We want a small walking humanoid for robotics clubs and school workshops, something that stands on a desk and that students program themselves. The kits they have now are open brackets with wires hanging out, and the wires get torn off. Ours should look like a finished character, with closed limbs and the wiring inside. It needs twenty driven joints. It has to stand on one foot with the other knee lifted to hip height, turn as it steps, raise its hands above its shoulders, and carry something of up to 20 g strapped to each hand. Standing with its arms down it must stay under 320 mm, and under 650 g, so that a fall from its own height isn't a disaster. It's for indoor use only.

The clubs charge two-cell 7.4 V packs on chargers with XT30 leads, so use that voltage and that plug. The pack comes out for every charge, and a student should manage that with one screwdriver. I'd like 18 minutes of motion from a charge. A teacher must be able to stop every joint with one switch on the front. These places have a bench, hand tools and perhaps a small press, so a worn joint has to be repairable there.

We expect to sell about 60 a year. It's a middle-priced product: cost matters, but not at the price of sloppy joints. We have the usual small-product shop: mills, lathes, sheet-metal work, printers and a laser. Outside firms do moulding, casting, plating, rubber and circuit boards for us, and we buy from the normal hobby and fastener catalogues.

The designer's answer:

**What the robot has to hold**

I budget 500 g: about 235 g for torso, head and arms, and 130 g for each leg. Three cases set the drives.

- Hip roll on one leg, hips 46 mm apart: (0.235 × 23 + 0.13 × 46) × 9.81 / 1000 = 0.11 N m.
- Knee on one leg, bent 64° to bring the body over the foot. It then lies 24 mm off the line from hip to ankle: 0.42 × 9.81 × 0.024 = 0.10 N m.
- Shoulder, arm level with 20 g at the palm: (20 × 94 + 22 × 72 + 19 × 30) g mm = 0.040 N m.

**Twenty joints, and where to spend them**

1. Each leg gets six joints (hip yaw, roll and pitch, knee, ankle pitch and roll) and each arm four (shoulder pitch and roll, arm twist, elbow). A moving head would cost two of them. Taking those from hip yaw would leave the robot unable to turn as it steps, so the head is fixed.

2. The servos are lugless, with flying leads. The arms and hip yaw use a 20 × 7 × 16.6 mm type with 0.165 N m at stall. The other leg joints use one of 23.5 × 8 × 16.8 mm with 0.46 N m. I count a third of stall as usable: 0.055 and 0.153 N m. A common 12 mm wide servo, standing in the hip, would widen the hip block and the thigh's fork round it by about 3 mm. That cuts the gap between the thighs from 10.8 to about 8 mm, before its lugs are counted.

**Two axes through one point at hip and ankle**

3. Roll and pitch cross at one point. Stacking them a servo's length apart at hip and ankle, with the same thigh and shin, adds 2 × 23.5 = 47 mm. That makes 329 mm, over the limit.

4. The roll servo stands inside the hip or ankle block, and a hollow cross turns round its head. The cross's drum is 15.4 mm across and the block 18.6 mm wide.

5. The pitch servo then has no room on its own axis. It sits in the thigh or shin and drives the cross one to one through a crank and link, with arms of 6.5 mm at the hip and 7.5 mm at the ankle. At 75% efficiency it gives 0.115 N m. The hip's lever shrinks to 3.2 mm at either end of travel, so the link there carries 0.153 / 0.0032 = 48 N, and 144 N at stall. Cranks and trunnions are stainless 303, and the links phosphor bronze.

6. A fixed front apron would block the thigh before it is level. The apron therefore hangs on two pins and the thigh lifts it. The hip block is relieved behind it.

**Joints without slop**

7. Journals run in pressed acetal collars, mostly 10 mm bore and 13 mm outside. A thin ball bearing for 10 mm is 15 mm outside, and the hip's bosses are only 15 to 16 mm.

8. Shoulder pitch and hip yaw have no second support, so their collars are 8.5 mm long and take the bending. Arm twist has none either, and gets a collar of 4.5 mm. With the knee hub's 9.90 mm journal, its play of up to 0.075 mm, over the 3.9 mm between the collar's chamfers, would allow 1.6 mm each way at the hand. The twist hub is therefore a design of its own, with a journal of 9.93 mm, which cuts the play to 0.045 mm and the 1.6 mm to 1.0 mm. Shoulder roll, elbow and knee are forks with a collar on each side.

9. Aluminium 7075 hubs are broached for the servo's spline, and their flatted flanges are pressed 0.1 mm tight into the next limb. No play is left between flange and limb when new. Nylon creeps, so how long the press stays tight is to be tested. The links' pins do keep 0.04 mm, because they have to turn.

**Closed limbs at sixty a year**

10. One robot has 50 shell pieces of 36 designs. Thirty-six moulds for 60 sets a year would not pay, so the shells are sintered from PA12 powder, which needs no supports inside hollow limbs. Most walls are 1.2 mm, and 1 mm in head, hands and feet, which hold no drive.

11. A sintered face is not true enough for a press fit. Every seat for a servo, hub or collar is printed with 0.3 mm of stock and then bored or milled.

12. Each leg cover is placed by one round fit. A slot keeps it from turning and the third hole is wide, so two prints may differ by up to 0.5 mm along the leg and the cover still goes on.

**Wires, power and the stop**

13. Leads run through hollow journals of 6.8 mm and through curved slots. A servo plug is 4.2 × 1.4 mm in section and passes with its lead, so nothing loops outside.

14. The radio has a four-way plug and the thermistor a two-way one, against three for the servos. The radio's plug is too wide for a servo's socket, and a servo's is too wide for the thermistor's, so neither can change places with a servo's.

15. The pack is 7.4 V and 450 mAh. All servos stalled draw 10 × 1 + 10 × 0.5 = 15 A, which sets the fuse. A small belly switch cannot carry that, so it cuts the 3.3 V logic, and a transistor then drops the servo supply.

16. The back cover hooks in at the top and has two M2 screws in brass inserts, because screws cut into nylon would wear with every charge.

**Making**

- Shells: PA12 powder, seats machined afterwards.
- Hubs and roll keys: turned, milled and broached.
- Cranks: turned, milled and broached. Trunnions: turned, drilled and milled.
- 36 collars: turned from acetal. Six idlers: turned from PA12 rod.
- Four links: laser cut and reamed, the hip's two also joggled.
- Sole pads and battery pad: laser cut from rubber and foam.
- Main board: four-layer FR4.
- Bought: servos, pack, radio, thermistor, switch, connectors, screws, pins and inserts.

**Assembly and service**

1. Centre the servos. Thread each lead, plug first, as its limb is built.
2. Fit the shin's drive and ankle cross. Build the thigh with its drives and hip cross, join it to the shin and close the shin. Then close the ankle block and add the foot.
3. Fit the yaw servos to the torso frame and close the hip blocks on their hubs. Add the board.
4. Build the chest with apron, head and arms.
5. Hold the chest 70 mm forward, plug in all 22 leads, slide it home and screw it.
6. Fit the pack and back cover, then set the zero positions.

For a knee, take off the shin's covers, undo the screw inside the hub, draw the hub by its M8 × 1 thread and pull the idler with two claws.

For an arm, take off the yoke's cheek and push the shoulder roll's hub out with an M8 × 1 screw, through an 8.6 mm hole in the yoke. Without that hole the yoke would close over the hub. Once the screw inside it is undone, the shoulder pitch's hub comes off with the yoke, and is pressed out from its journal's end. With the shoulder's lid off, the twist hub slides out sideways with the lower arm. The elbow's hub is pushed out through a like hole in the forearm, once the forearm's lid is off. The yaw hub comes free when the hip block is opened.

**Check against the brief**

- Under 320 mm: met, 282 mm with straight legs.
- Under 650 g: 500 g budgeted. Summing the pieces gives nearer 560 g. To be weighed, and a fall is to be tested.
- Twenty driven joints: met.
- Programmed by students: not shown. The model has no programming port, only a radio receiver with one data line. The board needs a port, or loading by radio has to be proved.
- One foot, other knee at hip height: the hip reaches 90°. Hip roll needs 0.11 of 0.138 N m (0.126 at 560 g) and the knee 0.10 of 0.153. I estimate the centre of mass 7 mm inside the sole's edge. To be tested.
- Walking and turning: each hip yaws 15° inward and 23° outward. Steps ahead and turning steps are to be tested.
- Hands above shoulders: met. At 135° the palm is about 66 mm above the shoulder.
- 20 g a hand: 0.040 of 0.055 N m at the shoulder, on estimated weights. To be tested.
- 7.4 V and XT30: met.
- 18 minutes: allows 0.45 / 0.3 = 1.5 A on average. To be tested.
- Pack out with one screwdriver: met, two screws.
- One stop switch on the front: it is there, and the board's cut-off is to be tested. The robot sags when it is used, because the servos have no brakes.
- Closed limbs, wiring inside: met. The joints are not sealed. The 8.6 mm holes in the two yokes and two forearms show the hubs' ends, but no wiring.
- Bench repair: missed. Every hub, and the knee's idler, can be reached and drawn or pushed out. The roll keys, the trunnions and the idlers of hip and ankle can't. Each of these needs a grip for a puller and a firm face for it to push against. In the hip a pull would land on collars whose seats go right through, so they could shift. Most other collars sit against a shoulder or a closed end, and need a way to be drawn too. This has to be worked out before release, and the model doesn't have it yet. Taking out the hubs and changing a pressed servo are to be tried.
- No sloppy joints: not met yet. The arm twist's short collar alone allows up to 1.0 mm each way at the hand. The printed journals on the yoke's cheek and the forearm's lid have up to 0.28 mm of play, and must be made closer, with stock to machine. The play at the hand is then to be tested.
- Price: not costed.

Weak spots still open:

- Servo sizes and ratings must be checked on samples before the first shells are made.
- The hip crank has no collar, so the servo's own bearings take the link's 48 N, and 144 N at stall. The link's bend is also highly stressed then. Its temper and thickness have to be worked out for that load, and the bearings' limit asked of the servo's maker.
- Friction in the hip drive rises at the ends of its travel, where the halved lever may double the lost quarter. That leaves 0.153 × 0.5 = 0.077 N m, and a straight level leg needs 0.08. The hip needs a longer crank arm, or the controller must keep the knee bent there.
- In mixed poses the limbs can meet, so the controller must keep them apart.

design.py (build123d, millimetres) builds the pieces and their assembly, and ends with product, the parts list, where each made piece names the folder of its shop programs. Its other words: bodies: what moves as one, the first standing still; joins: how the copies of a body hold; joints: a tree, each at 0 in the pose drawn; stops: copies that meet at the end of a range; loops: pins that close a linkage; followers: pushed along until they touch; cables: drawn only; order: each copy with the way it comes from, and how far; show: about six seconds of the product at work; yearly: how many are made in a year; spec: the ratings, loads, sizes and flows of such a product; drives: what moves each axis; tools: tool points with their payload; balances: it walks, flies, swims or balances. Part 1 of 4:

FILE: design.py
"""Robot: a desktop servo humanoid with 20 axes. It faces +y; its right side is +x."""
from collections import defaultdict, namedtuple
from functools import cache, partial
from math import acos, atan2, cos, degrees, hypot, radians, sin, tan

from build123d import *


# Printed shells
WALL, PLATE, GAP, SNUG, LEAD = 1.2, 1.6, 0.3, 0.15, 0.3  # wall, loaded wall, running gap, play a side of a part seated in a print, lead-in
SKIN, POWDER_HOLE = 1, 8  # the wall of head, hands and feet, which hold no drive
SCREW_D, PILOT_D, CLEAR_D, HEAD_BORE, HEAD_SINK, BOSS_D, PAD_D = 2, 1.6, 2.3, 4.2, 1.8, 4.4, 6.4  # tapping screws
SHORT, MIDDLE, LONG, LONGEST, TIP_ROOM, TAB_H = 6, 8, 16, 20, 0.7, 6.5  # their lengths, the pilot beyond them, a lid's tab
PEG_D, PEG_HOLE, PEG_L, LIP_L, LIP_T = 2.5, 2.7, 1.5, 2.2, 1
# A round hole places a leg's cover, a slot along the leg keeps it from turning, and a third hole is wide: each hole's length and width
PEG_FREE = 3.3
PEG_SLOT, PEG_WIDE, PEG_ROUND = (PEG_FREE, PEG_HOLE), (PEG_FREE, PEG_FREE), (PEG_HOLE, PEG_HOLE)
PEG_HOLES = (PEG_SLOT, PEG_WIDE, PEG_ROUND)  # in the order of the pegs of thigh and shin
STOCK = 0.3  # printed onto every face that is machined afterwards
LEAD_D, LANE, WIRE_D, BEND = 0.6, 0.7, 1.8, 3.2  # thickness of a servo's lead, pitch of leads side by side, a battery wire, their bends in thicknesses
WAY, ARC_WAY, PLUG_WAY, SLIT = 2.8, 2.6, 5, 1.2  # a groove for leads, a curved slot and a hole that pass a plug, a slit to lay a lead in edgewise

# Servos: KST X06N (20 x 7 x 16.6) and X08N Plus (23.5 x 8 x 16.8), which have no lugs and a flying lead
# Heights are along the shaft from the top of the case, and the tail points along x
ServoSizes = namedtuple("ServoSizes", "tail w h")
SERVO, LEG_SERVO = ServoSizes(15, 7, 16.6), ServoSizes(18.5, 8, 16.8)
SERVO_HEAD, SERVO_R, SERVO_PARTINGS, OUTLET_L, OUTLET_W = 5, 1, (-5, -14), 1.4, 2.2  # to be checked on a sample, like the shaft
SHAFT_D, SHAFT_IN, SHAFT_PLAY, GEAR_D, GEAR_Z = 5, 4, 0.05, 6, 2.5
SPLINE_D, SPLINE_ROOT, SPLINE_TEETH, SPLINE_L, SPLINE_LEAD = 4, 3.6, 15, 3, 4.3  # 4 mm servo spline, 15 teeth
HORN_FOOT, HORN_TOP, HORN_TAP_Z, HORN_BORE = 0.5, 3.1, -1.5, 5.4  # a horn is clamped between the shaft's shoulder and its screw
FINE_D, FINE_PITCH, HORN_SCREW, LINK_SCREW = 1.6, 0.35, (4, 5, 1.1), (2, 4.5, 0.5)  # M1.6; length, head's diameter and height
PLUG_W, PLUG_L, PLUG_T, PLUG_KEY, PLUG_GRIP = 4.2, 4.3, 1.4, 0.6, 0.02  # JST ACH, three ways: it lies flat, and is lifted out by its lead
PLUG_PITCH, PLUG_PINS = 1.2, {"Bus": 3, "Radio": 4, "Thermistor": 2}  # each pin-out on the board has a pin count of its own
CRADLE_DEPTH, SHALLOW_CRADLE, CRADLE_R, DEEP_CRADLE_R, CRADLE_HOLE, SEAT_D = 7, 5, 2.1, 3.1, 10.6, 15.4  # a cradle is milled to grip a servo's flanks
SEAT_LANDS = ((-3, 10.5), (-2.1, -SHALLOW_CRADLE))  # likewise, in chest and frame: along the tail, and along the shaft

# Joint parts. A collar's bore closes by 0.025 to 0.045 in its seat, which leaves every journal 0.025 of play or more
BORE, JOURNAL, LONG_JOURNAL, PRINTED_JOURNAL, TIGHT, EDGE, END_PLAY, THRUST_PLAY = 10, 9.9, 9.93, 9.7, 0.1, 0.3, 0.1, 0.05
COLLAR_SEAT, COLLAR_L, TWIST_COLLAR_L, LONG_COLLAR_L, PIN_SEAT = 13, 3, 4.5, 8.5, JOURNAL - TIGHT
# A hub's spline runs from foot to top, a link without a fork begins at face, and the flange runs from neck to end
HubSizes = namedtuple("HubSizes", "foot top face neck end d flats corner")
HUB, HUB_BORE = HubSizes(HORN_FOOT, HORN_TOP, 5.7, 7, 9, 14, 11, 3.7), 7
PULLER_D, PULLER_PITCH, PULLER_L = 8, 1, 4  # M8x1 in the hub's bore, by which a screw and a sleeve draw it out
PUSH_HOLE = 8.6  # passes the same screw through yoke or forearm, to push a hub out
LONG_HUB, THRUST_D = HubSizes(0.8, 2.8, 9.9, 11.4, 13.4, 16, 13, 4.7), 12  # it floats along the spline, so that its shoulder bears on the collar's end
YAW_HUB = LONG_HUB._replace(d=17.5, flats=14)
ELBOW_HUB, ELBOW_JOURNAL = HubSizes(HORN_FOOT, HORN_TOP, 4.7, 5.7, 7.7, 12, 9.5, 3.2), 7.7  # it runs in a crank's collar, and so does the lid's printed journal
THRUST_Z, COLLAR_END = LONG_HUB.face - GAP, HUB.face - GAP
LONG_COLLAR_END = THRUST_Z - THRUST_PLAY
KEY_NECK, KEY_END, NOTCH_W, NOTCH_R, NOTCH_FLOOR, NOTCHES = 2.4, 5.2, 5, 1.6, 4.1, (90, 180, 270)  # the roll key's flange, journal and notches
CRANK_R, CRANK_NECK, CRANK_FACE, CRANK_D, CRANK_BORE, CRANK_JOURNAL, CRANK_SEAT, CRANK_PLAY = 7.5, 4, 5.5, 10, 8, 7.9, 11, 0.2
CRANK_COLLAR_END, SWEEP_GAP = CRANK_NECK - CRANK_PLAY, 0.25
FLANGE_D, FLANGE_T, IDLER_BORE, HIP_PIN_L, ANKLE_PIN_L = 13, 1, 6.8, 6.5, 9.8
TRUNNION_T, TRUNNION_BORE, TRUNNION_KEY_D, TRUNNION_FLATS, TRUNNION_CORNER, HIP_ARM_R = 1.2, 5.5, 9.7, 7, 2.2, 6.5
FLANGE_ROOM = FLANGE_D + 2 * GAP
LINK_W, LINK_T, LINK_PLAY, JOGGLE, JOGGLE_AT, JOGGLE_ANGLE, JOGGLE_R = 5, 1, 0.05, 3.5, 7.3, 35, 2
PIN_HOLE, PIN_D, PIN_L = 3, 2.96, LINK_T + 2 * LINK_PLAY  # the link's screw is tight on the pin's end, and leaves the link free
DOWEL_D, DOWEL_WALL, DOWEL_L, DOWEL_GRIP, DOWEL_SLIT = 3, 0.3, 5, 0.05, 0.3  # ISO 13337 spring pin, between the two pieces of a block

# Pose and ranges, in degrees from the upright robot with hanging arms
ARM_ROLL, ARM_TWIST, ELBOW_BEND, LEG_ROLL, THIGH_PITCH, SHIN_PITCH = 25, 31, 60, 10.5, 1, 12
# The shoulder pitch has its servo's whole 180 degrees. Hip and ankle go as far as their shells let them
RANGE = {"shoulder pitch": (-45, 135), "shoulder roll": (0, 90), "arm twist": (-60, 60), "elbow": (0, 115), "hip yaw": (-15, 23),
         "hip roll": (-10, 17), "hip pitch": (-30, 90), "knee": (0, 100), "ankle pitch": (-24, 33), "ankle roll": (-15, 17)}
OVERRUN = 5  # slots, stops and the room of cranks reach so far past a range

# Skeleton
SHOULDER_X, SHOULDER_Y, SHOULDER_Z, TWIST_X, ELBOW_Y, ELBOW_DROP = 48.5, -8.5, 196.5, 3, 9.5, 41.7
HIP_X, HIP_Y, THIGH_L, SHIN_L, ANKLE_Z = 23, -1, 41, 51.5, 29
HIP_Z = ANKLE_Z + (THIGH_L * cos(radians(THIGH_PITCH)) + SHIN_L * cos(radians(SHIN_PITCH))) * cos(radians(LEG_ROLL))

# Head, from the centre of its dome
HEAD_Y, HEAD_Z, HEAD_R, BAND_H, BOWL_H, BOWL_FULLNESS, CHIN = -12.5, 241.5, 34.5, 10, 24.6, 2.4, 10
CREST_TILT, CREST = 12, [(0, 38.1, 21), (12, 35.8, 18), (20, 31.1, 13), (26, 24.4, 6), (30, 16.6, 1.2)]  # from its middle: distance, height, radius across
HEAD_HOLE_Y = -11
EYE_TURN, EYE_DEPTH = 30, 1.4
EYE, EYE_RADII = [(-13, 0), (14.3, 0), (12, 18.8), (2.5, 15.6), (-4.5, 12.6), (-13, 7.5)], (2, 1, 0.6, 20, 20, 1.5)
NECK_Y, NECK_W, NECK_L, NECK_H = -5, 9, 22, 1.8
NECK_PITCH, NECK_SINK, NECK_FLOOR, NECK_BOSS, NECK_WAY_Y, NECK_WAY_D = 15, 0.5, 3.5, 13, 1.5, 6.2  # the way passes the radio's plug
RADIO_W, RADIO_H, RADIO_T, RADIO_PORT_Z, MAST_H, MAST_T = 10, 14, 4, 5.5, 24, 2

# Torso
FLOOR_Z, TOP_Z, FRONT_Y, BACK_Y, CHEST_R = 140, 209.5, 25, -26.6, 30
HUMP_Y, HUMP_R, WAIST_Z = -24, 14, 154
SIDE_X, SIDE_SLOPE, TORSO_R = 33, 4, 11.5
APRON_Z, APRON_R, APRON_EDGE, SLOT_BACK, SLOT_FRONT = 119.3, 36, 3, -22.3, 19.5
# The front apron hangs on two pins, and a thigh lifts it from about 45 degrees on
APRON_KNUCKLE_R, APRON_COVE_R, APRON_EAR_X, APRON_SWING = 2.1, 3.7, (17, 20), 116
APRON_PIN_D, APRON_PIN_L, APRON_PIN_HOLE = 1.5, 6, 2  # ISO 8752 spring pin, tight in the ear and free in the chest's lug
SADDLE_Z, SADDLE_R, SADDLE_EDGE = 206, 55, 8
SEAM_Y = -17
HOOK_X, HOOK_Y, HOOK_Z, HOOK_T, BARB_H, BARB_L, BARB_SLOPE, HOOK_SWING = (8.5, 14.5), -7.4, 203.8, 1.6, 1.1, 2, 25, 7  # the back cover's hooks
TRAY_Y, FRAME_SCREW_X, FRAME_SCREW_Z, BACK_SCREW_X, BACK_SCREW_Y = -9.3, 26.5, 172, 3, -20
COVER_SCREW = (5, 4, 1.6)  # ISO 7045 M2, for the back cover, which comes off for every charge: length, head's diameter and height
INSERT_D, INSERT_L, INSERT_ROOM, INSERT_BOSS, INSERT_BOSS_H = 3, 3, 1, 6, 5.4  # the brass heat-set inserts that take these screws
TRAY_DEPTH, TRAY_RAIL_Z, GUSSET_X, GUSSET_Y, RIB_Y, RIB_H = 8, 173.5, 9, 8, (-4, 8), 6
WEB_Z, WEB_T, CHEST_CRADLE_WALL = 188.3, 1.4, 2  # webs tie the shoulders to the chest and to each other
BATTERY_W, BATTERY_H, BATTERY_T, BATTERY_Z, FOAM_W, FOAM_H, FOAM_T, FOAM_Z = 25, 42, 14, 148.5, 20, 14, 3, 160.5  # the foam is squeezed by 30%
BATTERY_ROOM, BATTERY_LEAD = 0.5, (-20, 180)
THERMISTOR_W, THERMISTOR_L, THERMISTOR_T, THERMISTOR_X, THERMISTOR_Z = 3.7, 8, 0.5, -3.5, 177  # the foam presses the pack against it
EAR_T, BEAM_DEPTH, BEAM_X = 3.2, 5, (14, 18.5)  # the beam that carries the chest
BOARD_W, BOARD_H, BOARD_T, BOARD_R, BOARD_Y, BOARD_Z, BOARD_HOLE_D, POST_D = 44, 44, 1.6, 2, 16.5, 166, 2.2, 5.5
BOARD_HOLES = [(-16, -18.8), (16, -18.8), (0, 5)]
# Sockets on the board's front: for each side, rows with an outer and an inner socket, whose leads run round the board's edge
SOCKET_X = (18.9, 11.1)
SOCKET_ROWS = {18.5: ("shoulder roll", "shoulder pitch"), 12: ("elbow", "arm twist"),
               2.5: ("hip yaw", "hip roll"), -4: ("hip pitch", "knee"), -10.5: ("ankle pitch", "ankle roll")}
SOCKET_W, SOCKET_L, SOCKET_H, WIRE_AT, WIRE_PITCH, WIRE_HOLE = 5.4, 5.1, 1.7, (0, -12), 4.8, 1.6
POWER_Y, XT30_W, XT30_T, XT30_H, XT30_FLOOR, XT30_WALL, XT30_GRIP, XT30_PITCH, POWER_RIB_T, POWER_BARB = -28, 10.2, 5.2, 9, 4, 0.7, 5, 5, 4, 0.4  # AMASS XT30
# The switch stands on the board's front, and comes through the belly above the lifted apron, where a finger finds it
SWITCH_AT, SWITCH_L, SWITCH_W, SWITCH_H, SWITCH_TRAVEL, KNOB_W, KNOB_H, SLIDER = (0, -17), 8.6, 4.4, 4.7, 2, 2, 4, (4, 3, 2.7, 4)
SWITCH_LUG_PITCH, SWITCH_LUG_HOLE = 8.2, 1.5

# Arm
YOKE_FACE, YOKE_BASE, YOKE_R, YOKE_OUT, YOKE_IN, YOKE_EDGE = -17.7, -12.8, 9.4, 19, 15, 4.5
YOKE_SCREW_X, YOKE_SCREW_Y, YOKE_SCREW_Z = -15, 17, 4.2
YOKE_WAY_R, YOKE_WAY_AT, YOKE_WAY_Y, YOKE_WAY_DEPTH = 9.2, -45, 11, 0.7  # the leads meet the yoke below its middle, and so stay before the servo
YOKE_GROOVE, ROLL_SERVO_Y = 17.6, -8.2
DOME_IN, DOME_OUT, DOME_TOP, DOME_FOOT, DOME_HALF, DOME_EDGE, DOME_HEEL_R, DOME_R = 9.5, 15.7, 11.4, -15.7, 14.7, 4, 6, 18.5
DOME_SEAM, DOME_SCREW = 10.2, (-5.7, 12.2, -10.8)
ROLL_TAIL, TWIST_WAY_R, CAP_WAY_HALF, DOME_WAY_HALF = 35, 8.9, 40, 25  # the two slots overlap from stop to stop
TWIST_TAIL, STOP_R, STOP_H, STOP_AT, STOP_HALF, THROAT_Y = -55, (8.2, 10.6), 1.7, 50, 12, (4, 6)  # the cap's stop lug; the lead-in of the hub's T-slot
SLEEVE_HALF, SLEEVE_BACK, SLEEVE_FRONT, SLEEVE_TOP, SLEEVE_FOOT, SLEEVE_R, SLEEVE_EDGE = 12.5, -15.3, 16.2, -16.1, -39.6, 3.5, 1.2
LUG_R = SLEEVE_FRONT - ELBOW_Y  # the elbow's lug runs on from the sleeve's front
ELBOW_SERVO_X, ELBOW_LANDS, ELBOW_WALL_X = 8.2, ((-3.5, 12), (-3.4, -13.6)), (-6, 2)  # the walls before and behind the servo begin there
CAP_SCREW_SPOTS, CAP_DEPTH = [(-8.9, -9.6), (8.9, 3.3)], 3.4
FORE_HALF, FORE_IN, FORE_DEEP, FORE_TOP, FORE_SLOPE, CUFF_Z = 17.4, 12.9, 19.7, 16.6, 13, -37.4
FORE_FRONT_R, FORE_BACK_R, FORE_EDGE, CUFF_EDGE, FORE_FLOOR, FORE_BACK_IN = 11, 7, 6.5, 1.2, -13.9, -15.6
LID_SCREW_X, LID_SCREW_Y = -8.3, (-11.5, -3)
HAND_IN, HAND_OUT, HAND_HALF, HAND_TIP, HAND_R, HAND_EDGE, PALM_EDGE = -4.8, 12.8, 16.3, -61.2, 11.5, 7, 1.8
THUMB_X, THUMB_Y, THUMB_TIP, THUMB_R = -13.4, (2.5, 14.5), -51.9, 2.6
TENON_X, TENON_HALF, TENON_H, HAND_HOLE, LID_TONGUE_Y = (0, 2.4), 8, 7.5, (7, 6, 6), (6, 12)

# Hip and ankle blocks, and their crosses
BLOCK_R, BLOCK_HALF, BLOCK_EDGE, ANKLE_CROWN = 9.3, 16.2, 4.3, 1.7
HIP_TOP = 20
CROSS_R, CROSS_IN, BLOCK_SERVO_Y, LEAD_ROOM = 7.7, 6.3, 9.3, 1.5
BLOCK_LANDS, BLOCK_LAND_L = (CROSS_R + 1, 16.5), 6.5  # where a block grips the roll servo: along its tail, and each way from the block's middle
HIP_STUB_X, HIP_STUB_R, ANKLE_STUB_X, ANKLE_STUB_R = 10.3, 6.6, 12.8, 9.1
ANKLE_NECK_R = 6.3  # the stub is necked where it passes through the block, so that it can roll in a small window
HIP_WINDOW = [(2, 5.5, 7.6), (4, 7, 8.9), (11, 7.3, 11.2)]  # room for the cross to roll: x, half length, half height
ANKLE_WINDOW = [(2, 6.6, 7.5), (10, 6.6, 10)]  # likewise
BLOCK_SCREW_X, HIP_SCREW, ANKLE_SCREW, ANKLE_DOWEL_Z = 6.3, (11, 12.9), (13.1, -16.6), -11.5  # y and z of the heads
YAW_WAY_R, HIP_WAY_W = 11, 6.4
YAW_STOP_D, YAW_STOP_H = 3.4, 3.2  # the hip yaw's stop lug, opposite the leads
HIP_WAY = [(-13.3, -3.4), (-15, -3.4), (-15, 12), (-12.5, 17.5), (-12.5, HIP_TOP), (-9.5, HIP_TOP), (-9.5, 13), (-13.3, 7.5)]

# Thigh, from the knee
KNEE_R, KNEE_DROP, CHEEK_R, CHEEK_Z = 14.3, 1.1, 17.7, 36.5
THIGH_HALF, CHEEK_OUT, CHEEK_IN, STEP_Z, THIGH_EDGE, CROTCH_Z, CROTCH_EDGE = 14.5, 17.6, 12.4, 13, 3, 22, 1.4
CHEEK_BOSS_X, CHEEK_BOSS_D = 11, (15, 16)
HIP_COLLAR_X, KNEE_TAIL, KNEE_PEG = 10.55, 95, (-7, -9.5)  # the two servos lie side by side, head to tail
LINK_WAY_Y, LINK_WAY_Z = (-9.7, 6.2), (10, 26.3, 31.3)
THIGH_SCREWS, THIGH_PEGS, SEAM_Z = [(0, -10.8), (10.5, 2.5)], [(-6, 49), (13.8, 34)], 17

# Shin, from the knee
SHIN_FRONT, SHIN_TOP, CALF, SHIN_TIP, SHIN_TOE_Z = 21.3, 12, (-21.5, -41), (-3.5, -64.5), -51.5
SHIN_OUT, SHIN_IN, SHIN_SEAM, SHIN_WALL, BRIDGE_TOP, BRIDGE_FOOT = 21.2, 17.5, 18.5, 2.6, -20, -35
RING_R, RING_BEAD, RING_SINK, ANKLE_BOSS_R, KNEE_BOSS_R, PIT_R, ANKLE_PIT_R = 8.5, 1, 0.1, 9.5, (6.6, 8.6), 12, 18.3
SHIN_SCREW, SHIN_PEGS = (14.4, 15.6), [(15.5, 6), (-14.5, -41), (14.5, -47)]
SHIN_RELIEF_Z, CHEEK_RELIEF, KNEE_RING_D = (-8, 7), (-15, 14), 18
DRIVER_HOLE, CLAW_W, CLAW_R, CLAW_DEPTH, CLAW_TURN = 4.4, 3, (5.8, 9.5), 0.8, -55  # for the screws of the thigh's covers, and for a puller under the knee's idler
SHIN_PAD_X = 15.5  # the side that carries the ankle's link is thicker

# Foot, from the ankle
FOOT_IN, FOOT_OUT, HEEL_Y, TOE_Y, FOOT_R, TOE_R, CAP_H, CAP_R = -22.9, 28.1, -30.2, 46, 11.4, 23.5, 23.2, 11
NOTCH_BACK, NOTCH_FRONT, DECK_H = -16.4, 23.2, 10.3
SOLE_H, PAD_T, PAD_INSET, BLOCK_SINK, FOOT_SCREW_Y, RIB_GAP = 0.4, 1, 1.5, 1.5, 12.3, 7
SOLE_HOLES = [(2.5, -21, 10), (-12, 0, 14), (17, 0, 14), (2.5, 28, 20)]  # x, y, diameter

# Where the drives lie
KNEE_SERVO_X = 9.5  # the hip's crank passes over it
HIP_FLANGE_X, ANKLE_FLANGE_X = HIP_COLLAR_X + COLLAR_L + END_PLAY, 17
HIP_SERVO_X, HIP_SERVO_Y, HIP_SERVO_Z = HIP_FLANGE_X + TRUNNION_T - JOGGLE - CRANK_FACE, -10.5, 14.3
ANKLE_SERVO_X, ANKLE_SERVO_Y, ANKLE_SERVO_Z = ANKLE_FLANGE_X + TRUNNION_T - CRANK_FACE, -8.5, -27.5
HIP_LINK_L, ANKLE_LINK_L = hypot(HIP_SERVO_Y, THIGH_L - HIP_SERVO_Z), hypot(ANKLE_SERVO_Y, SHIN_L + ANKLE_SERVO_Z)
HIP_ARM, ANKLE_ARM = 8, 15  # the trunnions' arms, from the cross's forward direction upward

ADD, CUT, KEEP = Mode.ADD, Mode.SUBTRACT, Mode.INTERSECT
SIDES = {"right": 1, "left": -1}
FAR = 100


# ---------------------------------------------------------------- frames and plain features

def frame(origin, z, x=None, side=1):
    """A place with its z along z; side -1 mirrors it to the left."""
    flip = lambda x, y, z: (side * x, y, z)
    x = x or ((0, 1, 0) if abs(Vector(z).X) > 0.9 else (1, 0, 0))
    return Plane(flip(*origin), flip(*x), flip(*z)).location


def along_x(y=0, z=0, way=1):
    return frame((0, y, z), (way, 0, 0))


def along_y(x=0, z=0, way=1):
    return frame((x, 0, z), (0, way, 0))


def facing_back(at):
    return at * Rot(180, 0, 0)


def polar(r, angle):
    return r * cos(radians(angle)), r * sin(radians(angle))


def brick(xs, ys, zs, mode=ADD, at=Pos()):
    with Locations(at * Pos(min(xs), min(ys), min(zs))):
        Box(*(abs(b - a) for a, b in (xs, ys, zs)), align=Align.MIN, mode=mode)


def rod(at, d, z0, z1, mode=ADD):
    with Locations(at * Pos(0, 0, (z0 + z1) / 2)):
        Cylinder(d / 2, abs(z1 - z0), mode=mode)


def taper(at, d0, z0, d1, z1, mode=ADD):
    with Locations(at * Pos(0, 0, (z0 + z1) / 2)):
        Cone(*((d0 / 2, d1 / 2) if z0 < z1 else (d1 / 2, d0 / 2)), abs(z1 - z0), mode=mode)


def slab(sketch, z0, z1, mode=ADD, at=Pos()):
    extrude(at * Pos(0, 0, min(z0, z1)) * sketch, abs(z1 - z0), dir=Plane(at).z_dir, mode=mode)


def across(sketch, x0, x1, mode=ADD):
    """A side view (y, z) from x0 to x1."""
    slab(sketch, x0, x1, mode, Plane.YZ.location)


def fore_aft(sketch, y0, y1, mode=ADD):
    """A rear view (x, z) from y0 to y1."""
    slab(sketch, -y0, -y1, mode, Plane.XZ.location)


def bore(at, d, floor, mouth, stock=0.0):
    """A round seat with a lead-in at its mouth."""
    way = 1 if mouth > floor else -1
    rod(at, d - 2 * stock, floor + way * stock, mouth, CUT)
    taper(at, d - 2 * stock, mouth - way * (LEAD + stock), d + 2 * LEAD, mouth, CUT)


def spigot(at, d, root, tip, stock=0.0):
    """A journal or peg with a lead-in at its tip."""
    shoulder = tip - (LEAD + stock) * (1 if tip > root else -1)
    rod(at, d + 2 * stock, root, shoulder)
    taper(at, d + 2 * stock, shoulder, d - 2 * LEAD, tip)


def end_edges(part, axis):
    faces = part.faces().sort_by(axis)
    return faces[0].edges() + faces[-1].edges()


def outline(points, radii=()):
    """A polygon; radii round its corners, in their order."""
    with BuildSketch() as sketch:
        Polygon(*points, align=None)
        for corner, r in zip(points, radii):
            if r:
                fillet(sketch.vertices().sort_by_distance((*corner, 0))[0], r)
    return sketch.sketch


def oblong(x0, x1, y0, y1, radii=()):
    return outline([(x0, y0), (x1, y0), (x1, y1), (x0, y1)], radii)


def tongue(r, length, centre=(0, 0), angle=90):
    """A round end about centre, with straight sides that run along angle."""
    with BuildSketch() as sketch:
        with BuildLine():
            Polyline((0, -r), (length, -r), (length, r), (0, r))
            ThreePointArc((0, r), (-r, 0), (0, -r))
        make_face()
    return Pos(*centre) * Rot(0, 0, angle) * sketch.sketch


def flatted(d, flats, corner=0, grow=0.0):
    """A circle with two flats, which lie along x."""
    with BuildSketch() as sketch:
        Circle(d / 2 + grow)
        Rectangle(2 * d, flats + 2 * grow, mode=KEEP)
        if corner:
            fillet([vertex for vertex in sketch.vertices() if abs(vertex.Y) > 1], corner + grow)
    return sketch.sketch


def press_seat(at, shape, floor, mouth, beyond=LEAD, stock=0.0):
    """A milled seat that is TIGHT smaller than shape(), with a lead-in at its mouth and room beyond that."""
    with BuildPart() as entry:
        slab(shape(LEAD - TIGHT / 2), mouth - LEAD - stock, mouth + beyond)
        chamfer(entry.faces().sort_by(Axis.Z)[0].edges(), LEAD + stock)
    slab(shape(-TIGHT / 2 - stock), floor + stock, mouth, CUT, at)
    add(at * entry.part, mode=CUT)


def sector(radii, start, end):
    with BuildSketch() as sketch:
        with BuildLine():
            for r in radii:
                CenterArc((0, 0), r, start, end - start)
            for angle in (start, end):
                Line(*(polar(r, angle) for r in radii))
        make_face()
    return sketch.sketch


def arc_slot(r, width, start, end):
    with BuildSketch() as sketch:
        with BuildLine(mode=Mode.PRIVATE) as path:
            CenterArc((0, 0), r, start, end - start)
        SlotArc(path.edges()[0], width)
    return sketch.sketch


def screw_seat(at, through, above=HEAD_SINK + 1):
    """Clearance hole and counterbore; at is where the head bears, z toward the driver."""
    rod(at, CLEAR_D, -through, 0, CUT)
    rod(at, HEAD_BORE, 0, above, CUT)


def pilot(at, length):
    rod(at, PILOT_D, -length - TIP_ROOM, 0, CUT)


def mirrored(piece):
    with BuildPart() as part:
        mirror(piece, about=Plane.YZ)
    return part.part


# ---------------------------------------------------------------- servo and the seats for it

def servo_outline(sizes, grow=0.0, tail=None):
    return oblong(-SERVO_HEAD - grow, tail or sizes.tail + grow, -sizes.w / 2 - grow, sizes.w / 2 + grow, (SERVO_R + grow,) * 4)


def cradle_outline(sizes, grow=0.0, r=CRADLE_R):
    """Longer than the servo, so that the corners which the cutter leaves clear the servo's own."""
    end = r - SERVO_R + grow
    return oblong(-SERVO_HEAD - end, sizes.tail + end, -sizes.w / 2 - grow, sizes.w / 2 + grow, (r + grow,) * 4)


SPLINE = [polar((SPLINE_ROOT if k % 2 else SPLINE_D) / 2, k * 180 / SPLINE_TEETH) for k in range(2 * SPLINE_TEETH)]


def half_width(bus_width, kind):
    """Plug, socket and groove grow by one pitch for each pin more than a servo's."""
    return (bus_width + (PLUG_PINS[kind] - PLUG_PINS["Bus"]) * PLUG_PITCH) / 2


def plug_outline(kind, grow=0.0):
    x, y = PLUG_L / 2 + grow, half_width(PLUG_W, kind) + grow
    return outline([(-x, -y), (x - PLUG_KEY, -y), (x, PLUG_KEY - y), (x, y - PLUG_KEY), (x - PLUG_KEY, y), (-x, y)])


def plug_room(port, kind="Bus"):
    """The plug lies flush, and so does its lead, in a groove. A port's z points out of the socket, and the lead runs off along -x."""
    half = half_width(WAY, kind)
    slab(plug_outline(kind), -PLUG_T, 0, CUT, port)
    brick((-FAR, 0), (-half, half), (-PLUG_T, 0), CUT, port)


def cradle_walls(at, above, tail=SERVO.tail - SERVO_R):
    """Round the top of a small servo, as far as tail."""
    slab(oblong(-SERVO_HEAD - CRADLE_R - TIGHT, tail, -SERVO.w / 2 - PLATE, SERVO.w / 2 + PLATE, (CRADLE_R + PLATE, 0, 0, CRADLE_R + PLATE)), -SHALLOW_CRADLE, above, at=at)


def cradle(at, sizes, stock, depth=CRADLE_DEPTH, beyond=FAR, r=CRADLE_R):
    """The servo is pressed in until its top stands on the milled floor; its horn's screw keeps it there."""
    press_seat(facing_back(at), partial(cradle_outline, sizes, r=r), 0, depth, beyond, stock)


def land(at, xs, ys, stock):
    """A raised pad with lead-ins all round, whose face at z = 0 is milled; the wall lies GAP behind it."""
    with BuildPart() as pad:
        brick(xs, ys, (-GAP - SNUG, stock))
        chamfer(pad.faces().sort_by(Axis.Z)[-1].edges(), LEAD + stock)
    add(at * pad.part)


def flank_lands(at, sizes, xs, zs, stock):
    """They grip a servo where a cutter can't follow its whole outline."""
    for way in (1, -1):
        land(at * frame((0, way * (sizes.w - TIGHT) / 2, 0), (0, -way, 0)), xs, [way * z for z in zs], stock)


def land_seat(at, stock, shut=False):
    """For a small servo, which is pressed in between lands until its top and its head stop; a shut seat grips its tail too."""
    (_, tail), zs = SEAT_LANDS
    narrow = (CRADLE_R - SERVO.w / 2, SERVO.w / 2 - CRADLE_R)
    brick((-SERVO_HEAD - GAP, SERVO.tail + GAP), (-SERVO.w / 2 - GAP, SERVO.w / 2 + GAP), (-SERVO.h - GAP, GAP), CUT, at)
    flank_lands(at, SERVO, *SEAT_LANDS, stock)
    land(facing_back(at), (CRADLE_HOLE / 2 + GAP, tail), narrow, stock)
    land(at * frame((-SERVO_HEAD, 0, 0), (1, 0, 0)), narrow, zs, stock)
    if shut:
        land(at * frame((SERVO.tail - TIGHT / 2, 0, 0), (-1, 0, 0)), narrow, [-z for z in zs], stock)


def collar_seat(at, mouth, stock, length=COLLAR_L):
    bore(at, COLLAR_SEAT, mouth - length, mouth, stock)


def long_collar_seat(at, stock):
    """With the boss round it; the collar's end stands proud."""
    mouth = THRUST_Z - GAP
    rod(at, SEAT_D, 0, mouth)
    rod(at, CRADLE_HOLE, 0, mouth, CUT)
    bore(at, COLLAR_SEAT, LONG_COLLAR_END - LONG_COLLAR_L, mouth, stock)


def flange(hub, grow=0.0):
    return flatted(hub.d, hub.flats, hub.corner, grow)


def hub_slot(at, hub, neck_d, shape, grow):
    """A T-slot, which grips a hub's flange on its rim and on both faces."""
    rod(at, neck_d + 2 * SNUG, hub.face, hub.end - LEAD - STOCK, CUT)
    slab(shape(hub, grow), hub.neck - grow, hub.end + grow, CUT, at)


@cache
def make_servo_case(sizes=SERVO):
    with BuildPart() as case:
        slab(servo_outline(sizes), -sizes.h, 0)
        chamfer(end_edges(case, Axis.Z), EDGE)
        for z in SERVO_PARTINGS:
            slab(servo_outline(sizes, 1), z - 0.15, z + 0.15, CUT)
            slab(servo_outline(sizes, -0.2), z - 0.15, z + 0.15)
        rod(Pos(), SHAFT_D + SHAFT_PLAY, -SHAFT_IN, 0, CUT)
        rod(Pos(), GEAR_D + SHAFT_PLAY, -SHAFT_IN - SHAFT_PLAY, SHAFT_PLAY - GEAR_Z, CUT)
        brick((-FAR, OUTLET_L - SERVO_HEAD), (-OUTLET_W / 2, OUTLET_W / 2), (-FAR, OUTLET_L - sizes.h), CUT)  # where the lead leaves
    return case.part


def make_leg_servo_case():
    return make_servo_case(LEG_SERVO)


@cache
def make_servo_output():
    with BuildPart() as tip:
        rod(Pos(), SHAFT_D, HORN_FOOT, SPLINE_L)
        chamfer(tip.edges().sort_by(Axis.Z)[-1], (SHAFT_D - SPLINE_ROOT) / 2 + END_PLAY)
    with BuildPart() as shaft:
        slab(outline(SPLINE), HORN_FOOT, SPLINE_L)
        add(tip.part, mode=KEEP)
        rod(Pos(), GEAR_D, -SHAFT_IN, -GEAR_Z)  # the last gear
        rod(Pos(), SHAFT_D, -GEAR_Z, HORN_FOOT)
        rod(Pos(), FINE_D, HORN_TAP_Z, SPLINE_L, CUT)
    return shaft.part


@cache
def make_bus_plug(kind="Bus"):
    with BuildPart() as plug:
        slab(plug_outline(kind, PLUG_GRIP), -PLUG_T, 0)
    return plug.part


@cache
def make_bus_socket(kind="Bus"):
    half = half_width(SOCKET_W, kind)
    with BuildPart() as socket:
        brick((-SOCKET_L / 2, SOCKET_L / 2), (-half, half), (0, SOCKET_H))
        plug_room(Pos(0, 0, SOCKET_H), kind)
    return socket.part


def make_radio_plug():
    """JST ACH, four ways, of which the last is empty: it is too wide for a servo's socket."""
    return make_bus_plug("Radio")


def make_radio_socket():
    return make_bus_socket("Radio")


def make_thermistor_plug():
    """JST ACH, two ways."""
    return make_bus_plug("Thermistor")


def make_thermistor_socket():
    return make_bus_socket("Thermistor")


def slider(grow=0.0, travel=0):
    """The knob and its slider, at the middle of their travel."""
    for length, width, z0, z1 in (SLIDER, (KNOB_W, KNOB_W, SLIDER[3], SWITCH_H + KNOB_H)):
        brick((-(length + travel) / 2, (length + travel) / 2), (-width / 2 - grow, width / 2 + grow), (z0 - grow, z1 + grow), CUT if travel else ADD)


@cache
def make_switch_case():
    with BuildPart() as case:
        brick((-SWITCH_L / 2, SWITCH_L / 2), (-SWITCH_W / 2, SWITCH_W / 2), (0, SWITCH_H))
        slider(SHAFT_PLAY, SWITCH_TRAVEL)
    return case.part


@cache
def make_switch_knob():
    with BuildPart() as knob:
        slider()
    return knob.part


@cache
def make_thermistor():
    with BuildPart() as film:
        brick((-THERMISTOR_W / 2, THERMISTOR_W / 2), (0, THERMISTOR_T), (0, THERMISTOR_L))
    return film.part


def xt30_outline(grow=0.0):
    x, y = XT30_W / 2 + grow, XT30_T / 2 + grow
    return oblong(-x, x, -y, y, (0.8 + grow, y - 0.3, y - 0.3, 0.8 + grow))


@cache
def make_power_socket():
    with BuildPart() as socket:
        slab(xt30_outline(), 0, XT30_H)
        slab(xt30_outline(-XT30_WALL), XT30_FLOOR, XT30_H, CUT)
    return socket.part


@cache
def make_power_plug():
    with BuildPart() as plug:
        slab(xt30_outline(PLUG_GRIP - XT30_WALL), XT30_FLOOR, XT30_H)
        slab(xt30_outline(), XT30_H, XT30_H + XT30_GRIP)
    return plug.part


def pan_screw(d, length, head_d, head_h, tip, slots=(0, 90)):
    with BuildPart() as screw:
        rod(Pos(), head_d, 0, head_h)
        fillet(screw.edges().sort_by(Axis.Z)[-1], head_h / 2)
        rod(Pos(), d, tip - length, 0)
        taper(Pos(), d - tip, -length, d, tip - length)
        reach = d / 2 if len(slots) > 1 else head_d  # a cross recess, or one slot right across
        for turn in slots:
            brick((-reach, reach), (-d / 8, d / 8), (head_h / 2.5, head_h), CUT, Rot(0, 0, turn))
    return screw.part


@cache
def make_tapping_screw(length):
    return pan_screw(SCREW_D, length, 3.8, 1.65, 1.6)


@cache
def make_dowel(d=DOWEL_D, length=DOWEL_L):
    with BuildPart() as pin:
        rod(Pos(), d + DOWEL_GRIP, -length / 2, length / 2)
        chamfer(end_edges(pin, Axis.Z), DOWEL_WALL / 2)
        rod(Pos(), d - 2 * DOWEL_WALL, -length, length, CUT)
        brick((-DOWEL_SLIT / 2, DOWEL_SLIT / 2), (0, d), (-length, length), CUT)
    return pin.part


def make_apron_pin():
    return make_dowel(APRON_PIN_D, APRON_PIN_L)


@cache
def make_horn_screw():
    return pan_screw(FINE_D, *HORN_SCREW, 0.2, slots=(0,))


@cache
def make_link_screw():
    return pan_screw(FINE_D, *LINK_SCREW, 0.2)


@cache
def make_cover_screw():
    return pan_screw(SCREW_D, *COVER_SCREW, 0.2)


@cache
def make_insert():
    with BuildPart() as insert:
        rod(Pos(), INSERT_D, -INSERT_L, 0)
        rod(Pos(), SCREW_D, -INSERT_L, 0, CUT)
    return insert.part


@cache
def make_battery():
    with BuildPart() as pack:
        Box(BATTERY_W, BATTERY_T, BATTERY_H)
        fillet(pack.edges(), 1.5)
    return pack.part


@cache
def make_radio():
    with BuildPart() as radio:
        brick((-RADIO_W / 2, RADIO_W / 2), (0, RADIO_T), (0, RADIO_H))
        plug_room(RADIO_PORT)
    return radio.part


RADIO_PORT = frame((0, RADIO_T, RADIO_PORT_Z), (0, 1, 0), (0, 0, 1))


# ---------------------------------------------------------------- turned and cut joint parts

def spline_socket(foot=HORN_FOOT, top=HORN_TOP):
    """Broached right through, with a lead-in."""
    slab(outline(SPLINE), foot, top, CUT)
    taper(Pos(), SPLINE_LEAD, foot, SPLINE_LEAD - 1, foot + 0.5, CUT)


def turned_hub(hub, journal, inside=HUB_BORE):
    with BuildPart() as part:
        rod(Pos(), hub.d, hub.neck, hub.end)
        chamfer(end_edges(part, Axis.Z), EDGE)
        slab(flange(hub), 0, hub.end, KEEP)
        spigot(Pos(), journal, hub.neck, hub.foot)
        if hub.face == LONG_HUB.face:
            rod(Pos(), THRUST_D, THRUST_Z, hub.neck)
        rod(Pos(), inside, hub.top, hub.end, CUT)
        spline_socket(hub.foot, hub.top)
    return part.part


@cache
def make_hub(journal=JOURNAL):
    with BuildPart() as hub:
        add(turned_hub(HUB, journal))
        rod(Pos(), PULLER_D, HUB.end - PULLER_L, HUB.end, CUT)
    return hub.part


def make_twist_hub():
    """It has one short collar and no second support, so its journal is as close as a long hub's."""
    return make_hub(LONG_JOURNAL)


@cache
def make_long_hub():
    return turned_hub(LONG_HUB, LONG_JOURNAL)


@cache
def make_elbow_hub():
    return turned_hub(ELBOW_HUB, CRANK_JOURNAL, HORN_BORE)


TAIL_SLOT_W, TAIL_SLOT_FLOOR = LEG_SERVO.w + 2 * GAP, YAW_HUB.face + HIP_TOP - LEG_SERVO.tail - GAP


@cache
def make_yaw_hub():
    """The hip roll servo's tail passes through a slot in its flange."""
    with BuildPart() as hub:
        add(turned_hub(YAW_HUB, LONG_JOURNAL))
        brick((-FAR, FAR), (-TAIL_SLOT_W / 2, TAIL_SLOT_W / 2), (TAIL_SLOT_FLOOR, FAR), CUT)
    return hub.part


def notch(angle, grow=0.0):
    half = NOTCH_W / 2 + grow
    return Rot(0, 0, angle) * oblong(NOTCH_FLOOR, CROSS_R + 2 * NOTCH_R, -half, half, (NOTCH_R,) * 4)


@cache
def make_roll_key():
    """The cross's front journal, a closed ring; its flange is pressed onto three lugs of the cross."""
    with BuildPart() as key:
        rod(Pos(), 2 * CROSS_R, HORN_FOOT, KEY_NECK)
        spigot(Pos(), JOURNAL, KEY_NECK, KEY_END)
        for angle in NOTCHES:
            slab(notch(angle), HORN_FOOT, KEY_NECK + END_PLAY, CUT)
        rod(Pos(), HORN_BORE, HORN_TOP, KEY_END, CUT)
        spline_socket()
    return key.part


def egg(r0, r1, length):
    """Two circles, length apart along x, and their common tangents."""
    turn = degrees(acos((r0 - r1) / length))
    (ax, ay), (bx, by) = polar(r0, turn), polar(r1, turn)
    with BuildSketch() as sketch:
        with BuildLine():
            ThreePointArc((ax, ay), (-r0, 0), (ax, -ay))
            ThreePointArc((length + bx, -by), (length + r1, 0), (length + bx, by))
            for way in (1, -1):
                Line((ax, way * ay), (length + bx, way * by))
        make_face()
    return sketch.sketch


def crank_arm(d, reach):
    return egg(d / 2, LINK_W / 2, reach)


def crank_pin(reach, foot, face):
    """Tapped through for the screw that keeps the link on."""
    rod(Pos(reach, 0), PIN_D, face, face + PIN_L)
    rod(Pos(reach, 0), FINE_D, foot, face + PIN_L, CUT)


@cache
def make_crank(d=CRANK_D, reach=CRANK_R):
    with BuildPart() as crank:
        spigot(Pos(), CRANK_JOURNAL, CRANK_NECK, HORN_FOOT)
        slab(crank_arm(d, reach), CRANK_NECK, CRANK_FACE)
        crank_pin(reach, CRANK_NECK, CRANK_FACE)
        rod(Pos(), HORN_BORE, HORN_TOP, CRANK_FACE, CUT)
        spline_socket()
    return crank.part

def make_hip_crank():
    """It has no collar: the servo's own two bearings carry it."""
    return make_crank(CRANK_BORE, HIP_ARM_R)


def arm_sweep(d, angles, grow=0.0, reach=CRANK_R):
    """The room of a crank's arm on a hub of diameter d, which swings between two angles."""
    r0, r1, swing = d / 2 + SWEEP_GAP + grow, LINK_W / 2 + SWEEP_GAP + grow, abs(angles[1] - angles[0]) / 2
    turn = swing + degrees(acos((r0 - r1) / reach))
    with BuildSketch() as sketch:
        with BuildLine():
            CenterArc((0, 0), r0, turn, 360 - 2 * turn)
            CenterArc((0, 0), reach + r1, -swing, 2 * swing)
            for way in (1, -1):
                tip = Vector(polar(reach, way * swing))
                CenterArc(tip, r1, way * swing, way * (turn - swing))
                Line(polar(r0, way * turn), tip + Vector(polar(r1, way * turn)))
        make_face()
    return Rot(0, 0, sum(angles) / 2) * sketch.sketch


def overrun(joint):
    return RANGE[joint][0] - OVERRUN, RANGE[joint][1] + OVERRUN


def crank_sweep(servo, d, reach, angles, z0, grow=0.0):
    """Takes out the room of the crank on a servo; angles count from the forward direction upward."""
    slab(arm_sweep(d, angles, grow, reach), z0, FAR, CUT, frame(servo.position, (1, 0, 0)))


def crank_room(servo, angles, stock):
    """The crank's room, and the seat of its collar, which stands proud."""
    mouth = CRANK_COLLAR_END - GAP
    rod(servo, CRANK_BORE + 2 * GAP, -STOCK, mouth, CUT)
    crank_sweep(servo, CRANK_SEAT + 2 * LEAD, CRANK_R, angles, mouth)
    bore(servo, CRANK_SEAT, CRANK_COLLAR_END - COLLAR_L, mouth, stock)


def trunnion_key(grow=0.0):
    return flatted(TRUNNION_KEY_D, TRUNNION_FLATS, TRUNNION_CORNER, grow)


HIP_KEY_L, ANKLE_KEY_L = HIP_PIN_L - HIP_FLANGE_X + HIP_STUB_X, ANKLE_PIN_L - ANKLE_FLANGE_X + ANKLE_STUB_X


@cache
def make_trunnion(length, key, reach):
    """The shoulder above its key stops on the cross, and sets the end play."""
    with BuildPart() as trunnion:
        slab(trunnion_key(), -length, key - length)
        chamfer(trunnion.faces().sort_by(Axis.Z)[0].edges(), EDGE)
        rod(Pos(), JOURNAL, key - length, 0)
        slab(crank_arm(FLANGE_D, reach), 0, TRUNNION_T)
        crank_pin(reach, 0, TRUNNION_T)
        rod(Pos(), TRUNNION_BORE, -length, TRUNNION_T, CUT)
    return trunnion.part


@cache
def make_idler(length):
    with BuildPart() as idler:
        rod(Pos(), JOURNAL, -length, 0)
        chamfer(idler.edges().sort_by(Axis.Z)[0], EDGE)
        rod(Pos(), FLANGE_D, 0, FLANGE_T)
        for mouth in (-length, FLANGE_T):
            bore(Pos(), IDLER_BORE, -1, mouth)
    return idler.part


def make_hip_trunnion():
    return make_trunnion(HIP_PIN_L, HIP_KEY_L, HIP_ARM_R)


def make_ankle_trunnion():
    return make_trunnion(ANKLE_PIN_L, ANKLE_KEY_L, CRANK_R)


def make_short_idler():
    return make_idler(HIP_PIN_L)


def make_long_idler():
    return make_idler(ANKLE_PIN_L)


@cache
def make_collar(length=COLLAR_L, inside=BORE, seat=COLLAR_SEAT):
    with BuildPart() as collar:
        rod(Pos(), seat + TIGHT, 0, length)
        rod(Pos(), inside, 0, length, CUT)
        chamfer(end_edges(collar, Axis.Z), EDGE)
    return collar.part


def make_long_collar():
    return make_collar(LONG_COLLAR_L)


def make_twist_collar():
    return make_collar(TWIST_COLLAR_L)


def make_crank_collar():
    return make_collar(COLLAR_L, CRANK_BORE, CRANK_SEAT)


def link_outline(length):
    with BuildSketch() as sketch:
        with Locations((length / 2, 0)):
            SlotCenterToCenter(length, LINK_W)
        with Locations((0, 0), (length, 0)):
            Circle(PIN_HOLE / 2, mode=CUT)
    return sketch.sketch


@cache
def make_ankle_link():
    with BuildPart() as link:
        slab(link_outline(ANKLE_LINK_L), 0, LINK_T)
    return link.part


@cache
def make_hip_link():
    """Joggled, to pass from the narrow lower thigh into the cheek."""
    run, shift = JOGGLE / tan(radians(JOGGLE_ANGLE)), LINK_T * tan(radians(JOGGLE_ANGLE / 2))
    a, b, inner, outer = JOGGLE_AT, JOGGLE_AT + run, JOGGLE_R, JOGGLE_R + LINK_T
    strip = [(-FAR, 0), (a, 0), (b, JOGGLE), (FAR, JOGGLE), (FAR, JOGGLE + LINK_T), (b - shift, JOGGLE + LINK_T), (a - shift, LINK_T), (-FAR, LINK_T)]
    with BuildPart() as link:
        fore_aft(outline(strip, (0, outer, inner, 0, 0, outer, inner)), -LINK_W, LINK_W)
        slab(link_outline(HIP_LINK_L), -1, 2 * JOGGLE, KEEP)
    return link.part


def foam_outline(grow=0.0):
    return oblong(-FOAM_W / 2 - grow, FOAM_W / 2 + grow, -FOAM_H / 2 - grow, FOAM_H / 2 + grow, (2 + grow,) * 4)


@cache
def make_battery_pad():
    with BuildPart() as pad:
        slab(foam_outline(), 0, FOAM_T)
    return pad.part


@cache
def make_main_board():
    with BuildPart() as board:
        slab(oblong(-BOARD_W / 2, BOARD_W / 2, -BOARD_H / 2, BOARD_H / 2, (BOARD_R,) * 4), 0, BOARD_T)
        for hole in BOARD_HOLES:
            rod(Pos(*hole), BOARD_HOLE_D, 0, BOARD_T, CUT)
        for way in (1, -1):
            rod(Pos(*WIRE_AT) * Pos(way * WIRE_PITCH / 2, 0), WIRE_HOLE, 0, BOARD_T, CUT)
            rod(Pos(*SWITCH_AT) * Pos(way * SWITCH_LUG_PITCH / 2, 0), SWITCH_LUG_HOLE, 0, BOARD_T, CUT)
    return board.part


# ---------------------------------------------------------------- head

SADDLE = along_y(0, SADDLE_Z + SADDLE_R)
HEAD_AT = Pos(0, HEAD_Y, HEAD_Z)
NECK_AT, NECK_TOP, NECK_FOOT = Pos(0, NECK_Y), SADDLE_Z + NECK_H, SADDLE_Z - NECK_FLOOR
NECK_SCREWS = [frame((0, NECK_Y + way * NECK_PITCH / 2, NECK_FOOT), (0, 0, -1)) for way in (1, -1)]


def head_form(inset=0.0):
    """Dome, straight band and a bowl that runs forward into the chin; it nests in the torso's saddle."""
    r, power = HEAD_R - inset, 2 / BOWL_FULLNESS
    with BuildPart() as form:
        for angle in (0, 7, 16, 26, 36, 46, 56, 66, 76, 85):
            across_it, down = polar(1, angle)
            half, chin = r * across_it ** power, CHIN * down ** 4 / 2
            with BuildSketch(Plane.XY.offset(-BAND_H - (BOWL_H - inset) * down ** power)):
                with Locations((0, chin)):
                    Ellipse(half + chin, half, rotation=90)
        loft()
        rod(Rot(0, 0, 90), 2 * r, -BAND_H, 0)
        Sphere(r, arc_size1=0, rotation=(0, 0, 90), align=(Align.CENTER, Align.CENTER, Align.MIN))
    return form.part


def crest_form(inset=0.0):
    """A ridge that narrows to a point at each end, and runs down into the dome all round."""
    size = 1 - inset / HEAD_R
    with BuildPart() as form:
        for y, top, r in [(-y, top, r) for y, top, r in CREST[:0:-1]] + CREST:
            with BuildSketch(Plane(Rot(-CREST_TILT, 0, 0) * frame((0, size * y, size * (top - r)), (0, 1, 0), (0, 0, -1)))):
                Circle(size * r)
        loft()
    return form.part


def eye_patch(side, grow, r):
    corners = [(side * (u + grow * (1 if u > 0 else -1)), z + grow * (1 if z else -1)) for u, z in EYE]
    with BuildPart() as patch:
        slab(outline(corners, EYE_RADII), -FAR, 0, at=Rot(0, 0, -side * EYE_TURN) * Plane.XZ.location)
        Sphere(r, rotation=(0, 0, -90), mode=CUT)
    return patch.part


@cache
def make_head():
    neck = HEAD_AT.inverse() * NECK_AT
    with BuildPart() as room:
        add(head_form(SKIN))
        add(crest_form(WALL))
        for side in (1, -1):
            add(eye_patch(side, WALL, HEAD_R - EYE_DEPTH - WALL), mode=CUT)
        slab(neck_pad(2 * WALL), NECK_FOOT, NECK_TOP + NECK_BOSS, CUT, neck)
    with BuildPart() as head:
        add(head_form())
        add(crest_form())
        add(room.part, mode=CUT)
        for side in (1, -1):
            add(eye_patch(side, 0, HEAD_R - EYE_DEPTH), mode=CUT)
        slab(neck_pad(SNUG), NECK_FOOT, NECK_TOP, CUT, neck)
        brick((-RADIO_W / 2 - GAP, RADIO_W / 2 + GAP), (-RADIO_T / 2 - MAST_T - 1, RADIO_T), (NECK_FOOT, NECK_TOP + NECK_BOSS), CUT, neck)  # for the mast
        rod(Pos(0, HEAD_HOLE_Y), POWDER_HOLE, -FAR, 0, CUT)  # lets the powder out
        for screw in NECK_SCREWS:
            pilot(HEAD_AT.inverse() * screw, LONG)
    return head.part


def neck_pad(grow=0.0):
    with BuildSketch() as pad:
        SlotOverall(NECK_L + 2 * grow, NECK_W + 2 * grow, rotation=90)
    return pad.sketch


RADIO_AT = Pos(0, NECK_Y - RADIO_T / 2, NECK_TOP + MAST_H - RADIO_H)


@cache
def make_neck():
    """Spacer between chest and head, with a mast for the radio."""
    with BuildPart() as part:
        slab(neck_pad(), SADDLE_Z - NECK_SINK, NECK_TOP, at=NECK_AT)
        brick((-NECK_W / 2, NECK_W / 2), (-RADIO_T / 2 - MAST_T, -RADIO_T / 2), (NECK_TOP, NECK_TOP + MAST_H), at=NECK_AT)
        rod(NECK_AT * Pos(0, NECK_WAY_Y), NECK_WAY_D, NECK_FOOT, NECK_TOP, CUT)
        for screw in NECK_SCREWS:
            rod(screw, CLEAR_D, -MIDDLE, 0, CUT)
    return part.part


# ---------------------------------------------------------------- torso

def side_x(z):
    return SIDE_X - (z - FLOOR_Z) * tan(radians(SIDE_SLOPE))


def torso_profile(inset, foot):
    """Side view: straight front, round chest, a hump behind the shoulders and a hollow back."""
    hump = Vector(HUMP_Y, TOP_Z - HUMP_R)
    bulge, rise = BACK_Y - HUMP_Y, hump.Y - WAIST_Z
    hollow_r = (bulge ** 2 + rise ** 2 - HUMP_R ** 2) / (2 * (HUMP_R + bulge))
    touch = hump + (Vector(BACK_Y - hollow_r, WAIST_Z) - hump).normalized() * (HUMP_R - inset)
    front, back, top = FRONT_Y - inset, BACK_Y + inset, TOP_Z - inset
    with BuildSketch() as profile:
        with BuildLine():
            Polyline((back, WAIST_Z), (back, foot), (front, foot), (front, TOP_Z - CHEST_R))
            TangentArc((front, TOP_Z - CHEST_R), (FRONT_Y - CHEST_R, top), tangent=(0, 1))
            Line((FRONT_Y - CHEST_R, top), (HUMP_Y, top))
            TangentArc((HUMP_Y, top), touch, tangent=(-1, 0))
            TangentArc((back, WAIST_Z), touch, tangent=(0, 1))
        make_face()
    return profile.sketch


@cache
def torso_form(inset=0.0):
    foot, top = APRON_Z - 20, TOP_Z + 5
    with BuildPart() as form:
        across(torso_profile(inset, foot), -FAR, FAR)
        fore_aft(outline([(way * (side_x(z) - inset), z) for way, z in ((1, foot - 1), (1, top), (-1, top), (-1, foot - 1))]), -FAR, FAR, KEEP)
        fillet([edge for edge in end_edges(form, Axis.X) if edge.center().Z > foot + 1], TORSO_R - inset)
        fore_aft(tongue(APRON_R - inset, FAR, (0, APRON_Z + APRON_R)), -FAR, FAR, KEEP)
        fillet(form.faces().sort_by_distance((0, 0, 0))[0].edges(), APRON_EDGE - inset)
        rod(SADDLE, 2 * (SADDLE_R + inset), -FAR, FAR, CUT)
        fillet(form.faces().sort_by_distance((0, NECK_Y, TOP_Z))[0].edges(), SADDLE_EDGE - inset)
    return form.part


def torso_slice(inset, ys, zs=(0, 3 * FAR)):
    with BuildPart() as part:
        add(torso_form(inset))
        brick((-FAR, FAR), ys, zs, KEEP)
    return part.part


def hip_slot():
    brick((-FAR, FAR), (SLOT_BACK, SLOT_FRONT), (0, FLOOR_Z), CUT)


APRON_AXIS = (FRONT_Y - APRON_KNUCKLE_R, FLOOR_Z + APRON_COVE_R - GAP)
APRON_LUG_X = (2 * APRON_EAR_X[0] - APRON_EAR_X[1] - GAP, APRON_EAR_X[0] - GAP)
PITCH_SERVO = {side: frame((SHOULDER_X + YOKE_FACE - LONG_HUB.face, SHOULDER_Y, SHOULDER_Z), (1, 0, 0), (0, -1, 0), side) for side in (1, -1)}
YAW_SERVO_Z = HIP_Z + HIP_TOP + LONG_HUB.face
YAW_SERVO = {side: frame((HIP_X, HIP_Y, YAW_SERVO_Z), (0, 0, -1), (0, 1, 0), side) for side in (1, -1)}
BASE_TOP, TRAY_FRONT = FLOOR_Z + PLATE, TRAY_Y + PLATE
BOARD_AT = frame((0, BOARD_Y + BOARD_T, BOARD_Z), (0, -1, 0))
BOARD_SCREWS = [facing_back(BOARD_AT * Pos(*hole)) for hole in BOARD_HOLES]
FRAME_SCREWS = [frame((way * FRAME_SCREW_X, TRAY_FRONT - EAR_T, FRAME_SCREW_Z), (0, -1, 0)) for way in (1, -1)]
BACK_SCREWS = [frame((way * BACK_SCREW_X, BACK_SCREW_Y, FLOOR_Z), (0, 0, -1)) for way in (1, -1)]
BACK_INSERTS = [screw * Pos(0, 0, -PLATE) for screw in BACK_SCREWS]
BATTERY_AT = Pos(0, TRAY_Y - BATTERY_T / 2, BATTERY_Z + BATTERY_H / 2)
FOAM_AT = frame((0, BACK_Y + WALL, FOAM_Z), (0, 1, 0))
TRAY_TOP = BATTERY_Z + BATTERY_H + BATTERY_ROOM
THERMISTOR_AT = Pos(THERMISTOR_X, TRAY_Y, THERMISTOR_Z)
THERMISTOR_WAY_Z = THERMISTOR_Z + THERMISTOR_L + PLUG_WAY / 2 - GAP
POWER_AT = frame((-(XT30_H + XT30_GRIP) / 2, POWER_Y, TRAY_TOP + WALL + XT30_W / 2), (1, 0, 0), (0, 0, 1))
SWITCH_PLACE = facing_back(BOARD_AT * Pos(*SWITCH_AT))


def barb_y(z):
    """The face on which a hook catches; it slopes as the hook moves when the cover's foot swings out."""
    return HOOK_Y + (z - HOOK_Z) * tan(radians(BARB_SLOPE))
